**Hand-over after customer visit: coupling for 9/16 in waterjet line**

The customer services waterjet cutting machines. He needs a straight female-to-female coupling that joins two lengths of high-pressure tube between pump and cutting head. The couplings he buys now crack from the bore, and a crack stops the machine. We expect to sell 1,500 a year. It is a mid-range spare: price matters, but a long life matters more.

**Duty**
- 6,200 bar working pressure, pulsing with the pump, flow in either direction.
- No burst below twice that pressure.
- Two years of two-shift cutting without cracking.
- Filtered tap water inside; spray and wet garnet grit outside.

**Must fit, at both ends**
- Gland nut 1-1/8-12 UNF, right hand, ASME B1.1, tightened to 150 N m. About 11 mm of its thread engages. It pushes on a 20.6 mm collar screwed to the tube.
- Stainless tube with 4.78 mm bore and a 59 degree cone, 7.14 mm across at the tip.
- Trade port form: 19.05 mm deep, with a 60 degree seat, 9.53 mm across at its mouth.
- The fitter's 36 mm open spanner, jaws 13 mm thick.

**Limits**
- Room behind the covers: 70 mm long, 45 mm across.
- Not over 0.5 kg, as it hangs on the tubes.
- If a joint leaks, water must not build up pressure behind the nut, and the fitter must see which end is leaking without undoing anything.

**Our means**
CNC lathes and mills, grinding, honing, lapping, tumbling, polishing, a press and a welding bay. We buy in bar, tube, forgings, castings, heat treatment, passivating, plating and laboratory or pressure testing. We have no pressure rig of our own.

The designer's answer:

**What 6,200 bar does to a bore**

The pressure is 620 MPa. At the bore of a thick tube the equivalent stress is √3 × p × K²/(K² − 1), where K is outside over inside diameter. Even with an endless wall it is √3 × 620 = 1,074 MPa. So a thicker wall cannot cure the cracking; the bore surface has to be treated.

The pressure also pushes the tube out. The thrust is 620 × 40 mm² = 25 kN if the joint seals at the tube's 7.14 mm tip, and 620 × 71 mm² = 44 kN if the sealing ring spreads to the seat's mouth.

The nut adds its own load. Its thread rubs at an effective radius of about 15.7 mm and its shoulder at about 8.7 mm. With friction of 0.10, 150 N m gives 150,000 / (0.34 + 0.10 × 24.4) = 54 kN. With 0.15 it gives about 37 kN. I size the ports for 54 kN.

**One solid body, sealing on the tubes only**

Replaceable seats would be attractive for service, but each insert needs another seal against the body at full pressure. I make the coupling from one piece, so the two tube cones are the only seals. The 59 degree cone meets the 60 degree seat first at its tip, and the softer tube yields there into a narrow ring.

**Steel that carries the load before treatment**

Annealed 316 would match the tube and resist corrosion best. Its yield is about 205 MPa, though, so the whole wall round the passage would yield at 1.155 × 205 × ln(40/4.78) = 503 MPa, below working pressure. I choose 17-4PH stainless, bought already aged to H1025, with a yield of at least 1,000 MPa. With no heat treatment after machining, nothing warps.

**Prestressing the passage**

With a 40 mm barrel and a 4.78 mm passage, the equivalent stress at the bore is 1,089 MPa. That is over the minimum yield, on every pulse. A harder temper of about 1,170 MPa would gain little and cost toughness.

Instead, every body is pressurised once to 9,300 bar, 1.5 times its rating. The skin of the passage yields, by my estimate up to 0.9 mm deep, and the elastic wall behind squeezes it when the pressure drops. The bore stress at working pressure then falls to 1,000 − √3 × (930 − 620) × 1.015 = 455 MPa. For bar that yields at 1,170 MPa it is 625 MPa. The factor on yield is 2.2 to 1.9. Real steel keeps somewhat less prestress than this sum assumes. The same step serves as the proof test.

**No edge where the seat meets the passage**

A 60 degree cone running into a straight bore leaves an edge in the most stressed water-filled zone. I blend it with a 2 mm radius. The blend ends at 5.3 mm across, well inside the 7.14 mm ring where the tube seals. The seat is 4.1 mm deep, and the passage matches the tube's bore.

**Barrel and spanner flats**

The largest body that fits the room, 45 mm by 70 mm, would weigh about 0.67 kg as a plain round, so it fails on mass. A 36 mm barrel would leave flats for the 36 mm spanner only 4 mm wide. At 40 mm the flats are nearly 18 mm wide, and the barrel comes from 42 mm bar. The corners of a full hexagon would lie at 41.3 mm, so a narrow round land remains at each.

Hexagon bar would save the milling. But a barrel turned in the same chucking as the first port gives a true surface to hold while the second port is cut.

One hexagon in the middle would also work. I put one at each end: the holding spanner then sits beside the nut's spanner, and the end mill enters from the open end. Each hexagon is 35.8 mm across flats and 16 mm long, enough for the 13 mm jaws. The price is a thinner port wall, 3.6 mm outside the thread's major diameter and 3.25 mm at the mouth countersink. A 30 degree end chamfer brings the face down to 35.5 mm, just inside the flats, and leads the spanner on.

**Ports that bear the nut**

The thread runs from the face to a relief 3.2 mm wide, one and a half pitches, where the threading tool runs out. The relief and the mouth countersink are both 29 mm across, just past the thread's 28.6 mm major diameter.

With 11 mm engaged, the thread shears over about 740 mm², so 54 kN makes 73 MPa. The weakest ring of port wall under the full load is where the flats overlap the relief by 0.15 mm. It has about 445 mm², which gives 121 MPa before any stress concentration.

**A way out for each leak**

One common vent would not show which end leaks, so each port has its own 2.38 mm weep hole from the relief to the barrel. Without it, a leak could load the nut over the whole port.

The hole is centred on the port floor, 19.05 mm from the end. Centred on the relief, its 3 mm mouth would cut into the flats; here it stays 1.5 mm clear. It is flat-bottomed and 6 mm deep through a 5.5 mm wall, and opens into the relief by about 3.4 mm². As half of it lies behind the floor, the last cut is one-sided. A drill would wander, so a small end mill finishes it.

**Making 1,500 a year**

Forging dies would not pay at this number, and pores in a casting would be crack starters. Turning from bar suits the shape.

1. Turn the barrel and first port, with thread and seat in one chucking so that they run true. Hold the barrel in a collet and turn the second port.
2. Drill the passage and ream it to 4.73 mm.
3. Mill the hexagons, then drill and mill the weep holes. Tumble to deburr.
4. Grind the throat blends and hone the passage to 4.78 mm, both to Ra 0.2 µm, because scratches start cracks.
5. Send every body to a test house for the 9,300 bar cycle. This follows honing, so the prestressed skin stays.
6. Lap the seats, which removes the marks of the test cones. Polish the barrel and passivate.

**Fitting it to the line**

Nothing is bought in for the coupling except its bar and outside services. The fitter slides the nut over the tube, screws on the collar, seats the cone and runs the nut in by hand. He then holds the nearer hexagon and tightens to 150 N m, and repeats this at the other end. The threads need anti-seize paste, since stainless galls. The tubes must be clamped so that the coupling carries no bending.

**Check against the brief**

- **Working pressure, 6,200 bar:** met by calculation at the passage, with 1.9 to 2.2 on yield under steady pressure, only after the 9,300 bar cycle. The seats are to be tested: the test cones must seal as far out as the tubes do, or part of each seat stays without prestress.
- **No burst below 12,400 bar:** to be tested. Round the passage, full yield needs 1.155 × 1,000 × ln(40/4.78) = 2,450 MPa. At the seat's mouth, counting only metal inside the weep hole's end, it needs 1.155 × 1,000 × ln(14/4.76) = 1,246 MPa, which leaves no real margin over 1,240 MPa if the sealing ring spreads that far. The port wall then sees 88 kN / 445 mm² = 198 MPa. Before release, each weep hole must move 1.6 mm outward, clear of the metal behind the floor, and the hexagons shrink to about 14.4 mm long to make room. The seat's mouth then needs 1.155 × 1,000 × ln(40/9.53) = 1,657 MPa.
- **Two years without cracking:** to be tested. No pulsing test backs the prestress yet. It lowers the mean stress, but not the 1,089 MPa swing each time the pressure rises from zero, so the fatigue life of passage, blends and seats has to be worked out first.
- **Nut, tube and port form:** met at both ends, with 15.85 mm of 1-1/8-12 UNF thread for the nut's 11 mm, a port 19.05 mm deep, a 60 degree seat 9.53 mm across and a 4.78 mm passage. The halves are mirror images, so flow in either direction is met too.
- **Tight at 150 N m:** to be tested. With friction of 0.15, the 37 kN preload covers the thrust only while the sealing ring stays under 8.7 mm. The paste therefore matters. A ring at the seat's mouth would need 44 × (0.34 + 0.15 × 24.4) = 176 N m, and the customer must be asked before the torque goes above his 150 N m.
- **Spanner:** met, 35.8 mm across flats and 16 mm long.
- **Room:** met, 62 mm long and 40 mm across.
- **Mass:** met, 48 cm³ × 7.8 g/cm³ = 0.37 kg.
- **Leaks:** showing which end leaks is met, with one vent at each end. Whether a 3.4 mm² opening keeps the pressure down in a bad leak is to be tested. The vents must be kept free of grit and turned away from people.
- **Water and spray:** to be tested. 17-4PH, even passivated, resists chlorides less well than the 316 I gave up.
- **Mid-range price:** not costed. The test house handles every body, and that is the main open item.

design.py (build123d, millimetres) builds the pieces and their assembly, and ends with product, the parts list, where each made piece names the folder of its shop programs. Its other words: bodies: what moves as one, the first standing still; order: each copy with the way it comes from, and how far; part_of: the larger machine; yearly: how many are made in a year; spec: the ratings, loads, sizes and flows of such a product.

FILE: design.py
"""Straight waterjet coupling for 9/16 in cone-and-thread tube, female to female, 6,200 bar."""
from math import radians, tan

from build123d import *


INCH = 25.4
MATERIAL = "stainless steel 17-4PH"
WORKING_BAR = 6200  # 90,000 psi; the whole wall yields only at about four times this
PROOF_BAR = 1.5 * WORKING_BAR  # autofrettage: the passage wall yields up to 0.9 deep and stays in compression

# Barrel and hexagons
LENGTH = 62
BARREL_D = 40
HEX_AF = 35.8  # for a 36 spanner, ISO 272
HEX_LENGTH = 16
FACE_D = 35.5
CHAMFER_ANGLE = 30  # from the end face

# Ports for the gland nuts: 1-1/8-12 UNF-2B, right hand, ASME B1.1
THREAD_D = 9 / 8 * INCH
PITCH = INCH / 12
MOUTH_D = 29  # countersunk 90 degrees
PORT_DEPTH = 3 / 4 * INCH
RELIEF_D = 29
RELIEF_WIDTH = 3.2  # one and a half pitches

# Seats for the 59 degree cone of 9/16 in high-pressure tube
SEAT_D = 3 / 8 * INCH
SEAT_ANGLE = 60  # included
PASSAGE_D = 4.78  # honed; the tube's 0.188 in bore
THROAT_R = 2  # blends each seat into the passage, inside the ring that seals

# Weep holes, level with the port floors
WEEP_D = 3 / 32 * INCH
WEEP_MOUTH_D = 3
WEEP_DEPTH = 6  # flat-bottomed, just through the wall of the relief
ROLL = 120

# Places along the axis, from the middle
END = LENGTH / 2
FLOOR = END - PORT_DEPTH


def cone_height(diameter, included_angle):
    return diameter / 2 / tan(radians(included_angle / 2))


CHAMFER_LENGTH = (BARREL_D - FACE_D) / 2 * tan(radians(CHAMFER_ANGLE))
THROAT = FLOOR - cone_height(SEAT_D - PASSAGE_D, SEAT_ANGLE)  # where seat and passage meet


def make_body():
    """One half along +X, mirrored; the weep holes point to +Z."""
    end_face = Plane.YZ.offset(END)
    port_floor = Plane.YZ.offset(FLOOR)
    with BuildPart() as body:
        # Barrel with its end chamfer
        with BuildSketch():
            Polygon((0, 0), (END, 0), (END, FACE_D / 2), (END - CHAMFER_LENGTH, BARREL_D / 2), (0, BARREL_D / 2),
                    align=None)
        revolve(axis=Axis.X)

        # Spanner flats; the barrel remains as a land at each corner
        with BuildSketch(end_face):
            Circle(BARREL_D)
            RegularPolygon(HEX_AF / 2, 6, major_radius=False, mode=Mode.SUBTRACT)
        extrude(amount=-HEX_LENGTH, mode=Mode.SUBTRACT)

        # Threaded port
        with Locations(end_face):
            CounterSinkHole(THREAD_D / 2, MOUTH_D / 2, PORT_DEPTH, 90)

        # Thread relief, which also leads a leak to the weep hole
        with BuildSketch(port_floor):
            Circle(RELIEF_D / 2)
        extrude(amount=RELIEF_WIDTH, mode=Mode.SUBTRACT)

        # Cone seat, blended into the passage
        with BuildSketch() as bore:
            Polygon((0, 0), (FLOOR, 0), (FLOOR, SEAT_D / 2), (THROAT, PASSAGE_D / 2), (0, PASSAGE_D / 2), align=None)
            fillet(bore.vertices().sort_by_distance((THROAT, PASSAGE_D / 2, 0))[0], THROAT_R)
        revolve(axis=Axis.X, mode=Mode.SUBTRACT)

        # Weep hole
        with Locations((FLOOR, 0, BARREL_D / 2)):
            CounterSinkHole(WEEP_D / 2, WEEP_MOUTH_D / 2, WEEP_DEPTH, 90)

        mirror(about=Plane.YZ)
    return body.part


if __name__ == "__main__":
    assembly = Compound(children=[
        Location((0, 0, BARREL_D / 2), (ROLL, 0, 0)) * make_body(),  # Body-1
    ])

product = {
    "name": "High-pressure waterjet coupling, 9/16 in",
    "yearly": 1500,
    "part_of": "high-pressure tube line of a waterjet cutter",
    "pieces": {
        "Body": {"folder": "body", "material": MATERIAL, "finish": "polished stainless steel",
                 "threads": [{"male": False, "d": THREAD_D, "pitch": PITCH,
                              "from": [side * END, 0, 0], "to": [side * (FLOOR + RELIEF_WIDTH), 0, 0]}
                             for side in (1, -1)]},
    },
    "bodies": {"coupling": ["Body-1"]},
    "order": [{"put": ["Body-1"]}],
    "spec": {
        "size": [LENGTH, BARREL_D, BARREL_D],
        "grams": 375,
        "mates": [["Body-1", face, [side * x, 0, BARREL_D / 2], [side, 0, 0]]
                  for face, x in (("1-1/8-12 UNF", END), ("60 degree seat for 9/16 in coned tube", FLOOR))
                  for side in (1, -1)],
        # Each port also bears its gland nut's 150 N m and up to 54 kN between thread and seat
        "loads": [{"in": "Body-1", "bar": WORKING_BAR}],
        "flows": [{"of": "water", "bar": WORKING_BAR, "bore": 4.7,
                   "in": [-FLOOR, 0, BARREL_D / 2], "out": [FLOOR, 0, BARREL_D / 2]}],
    },
}
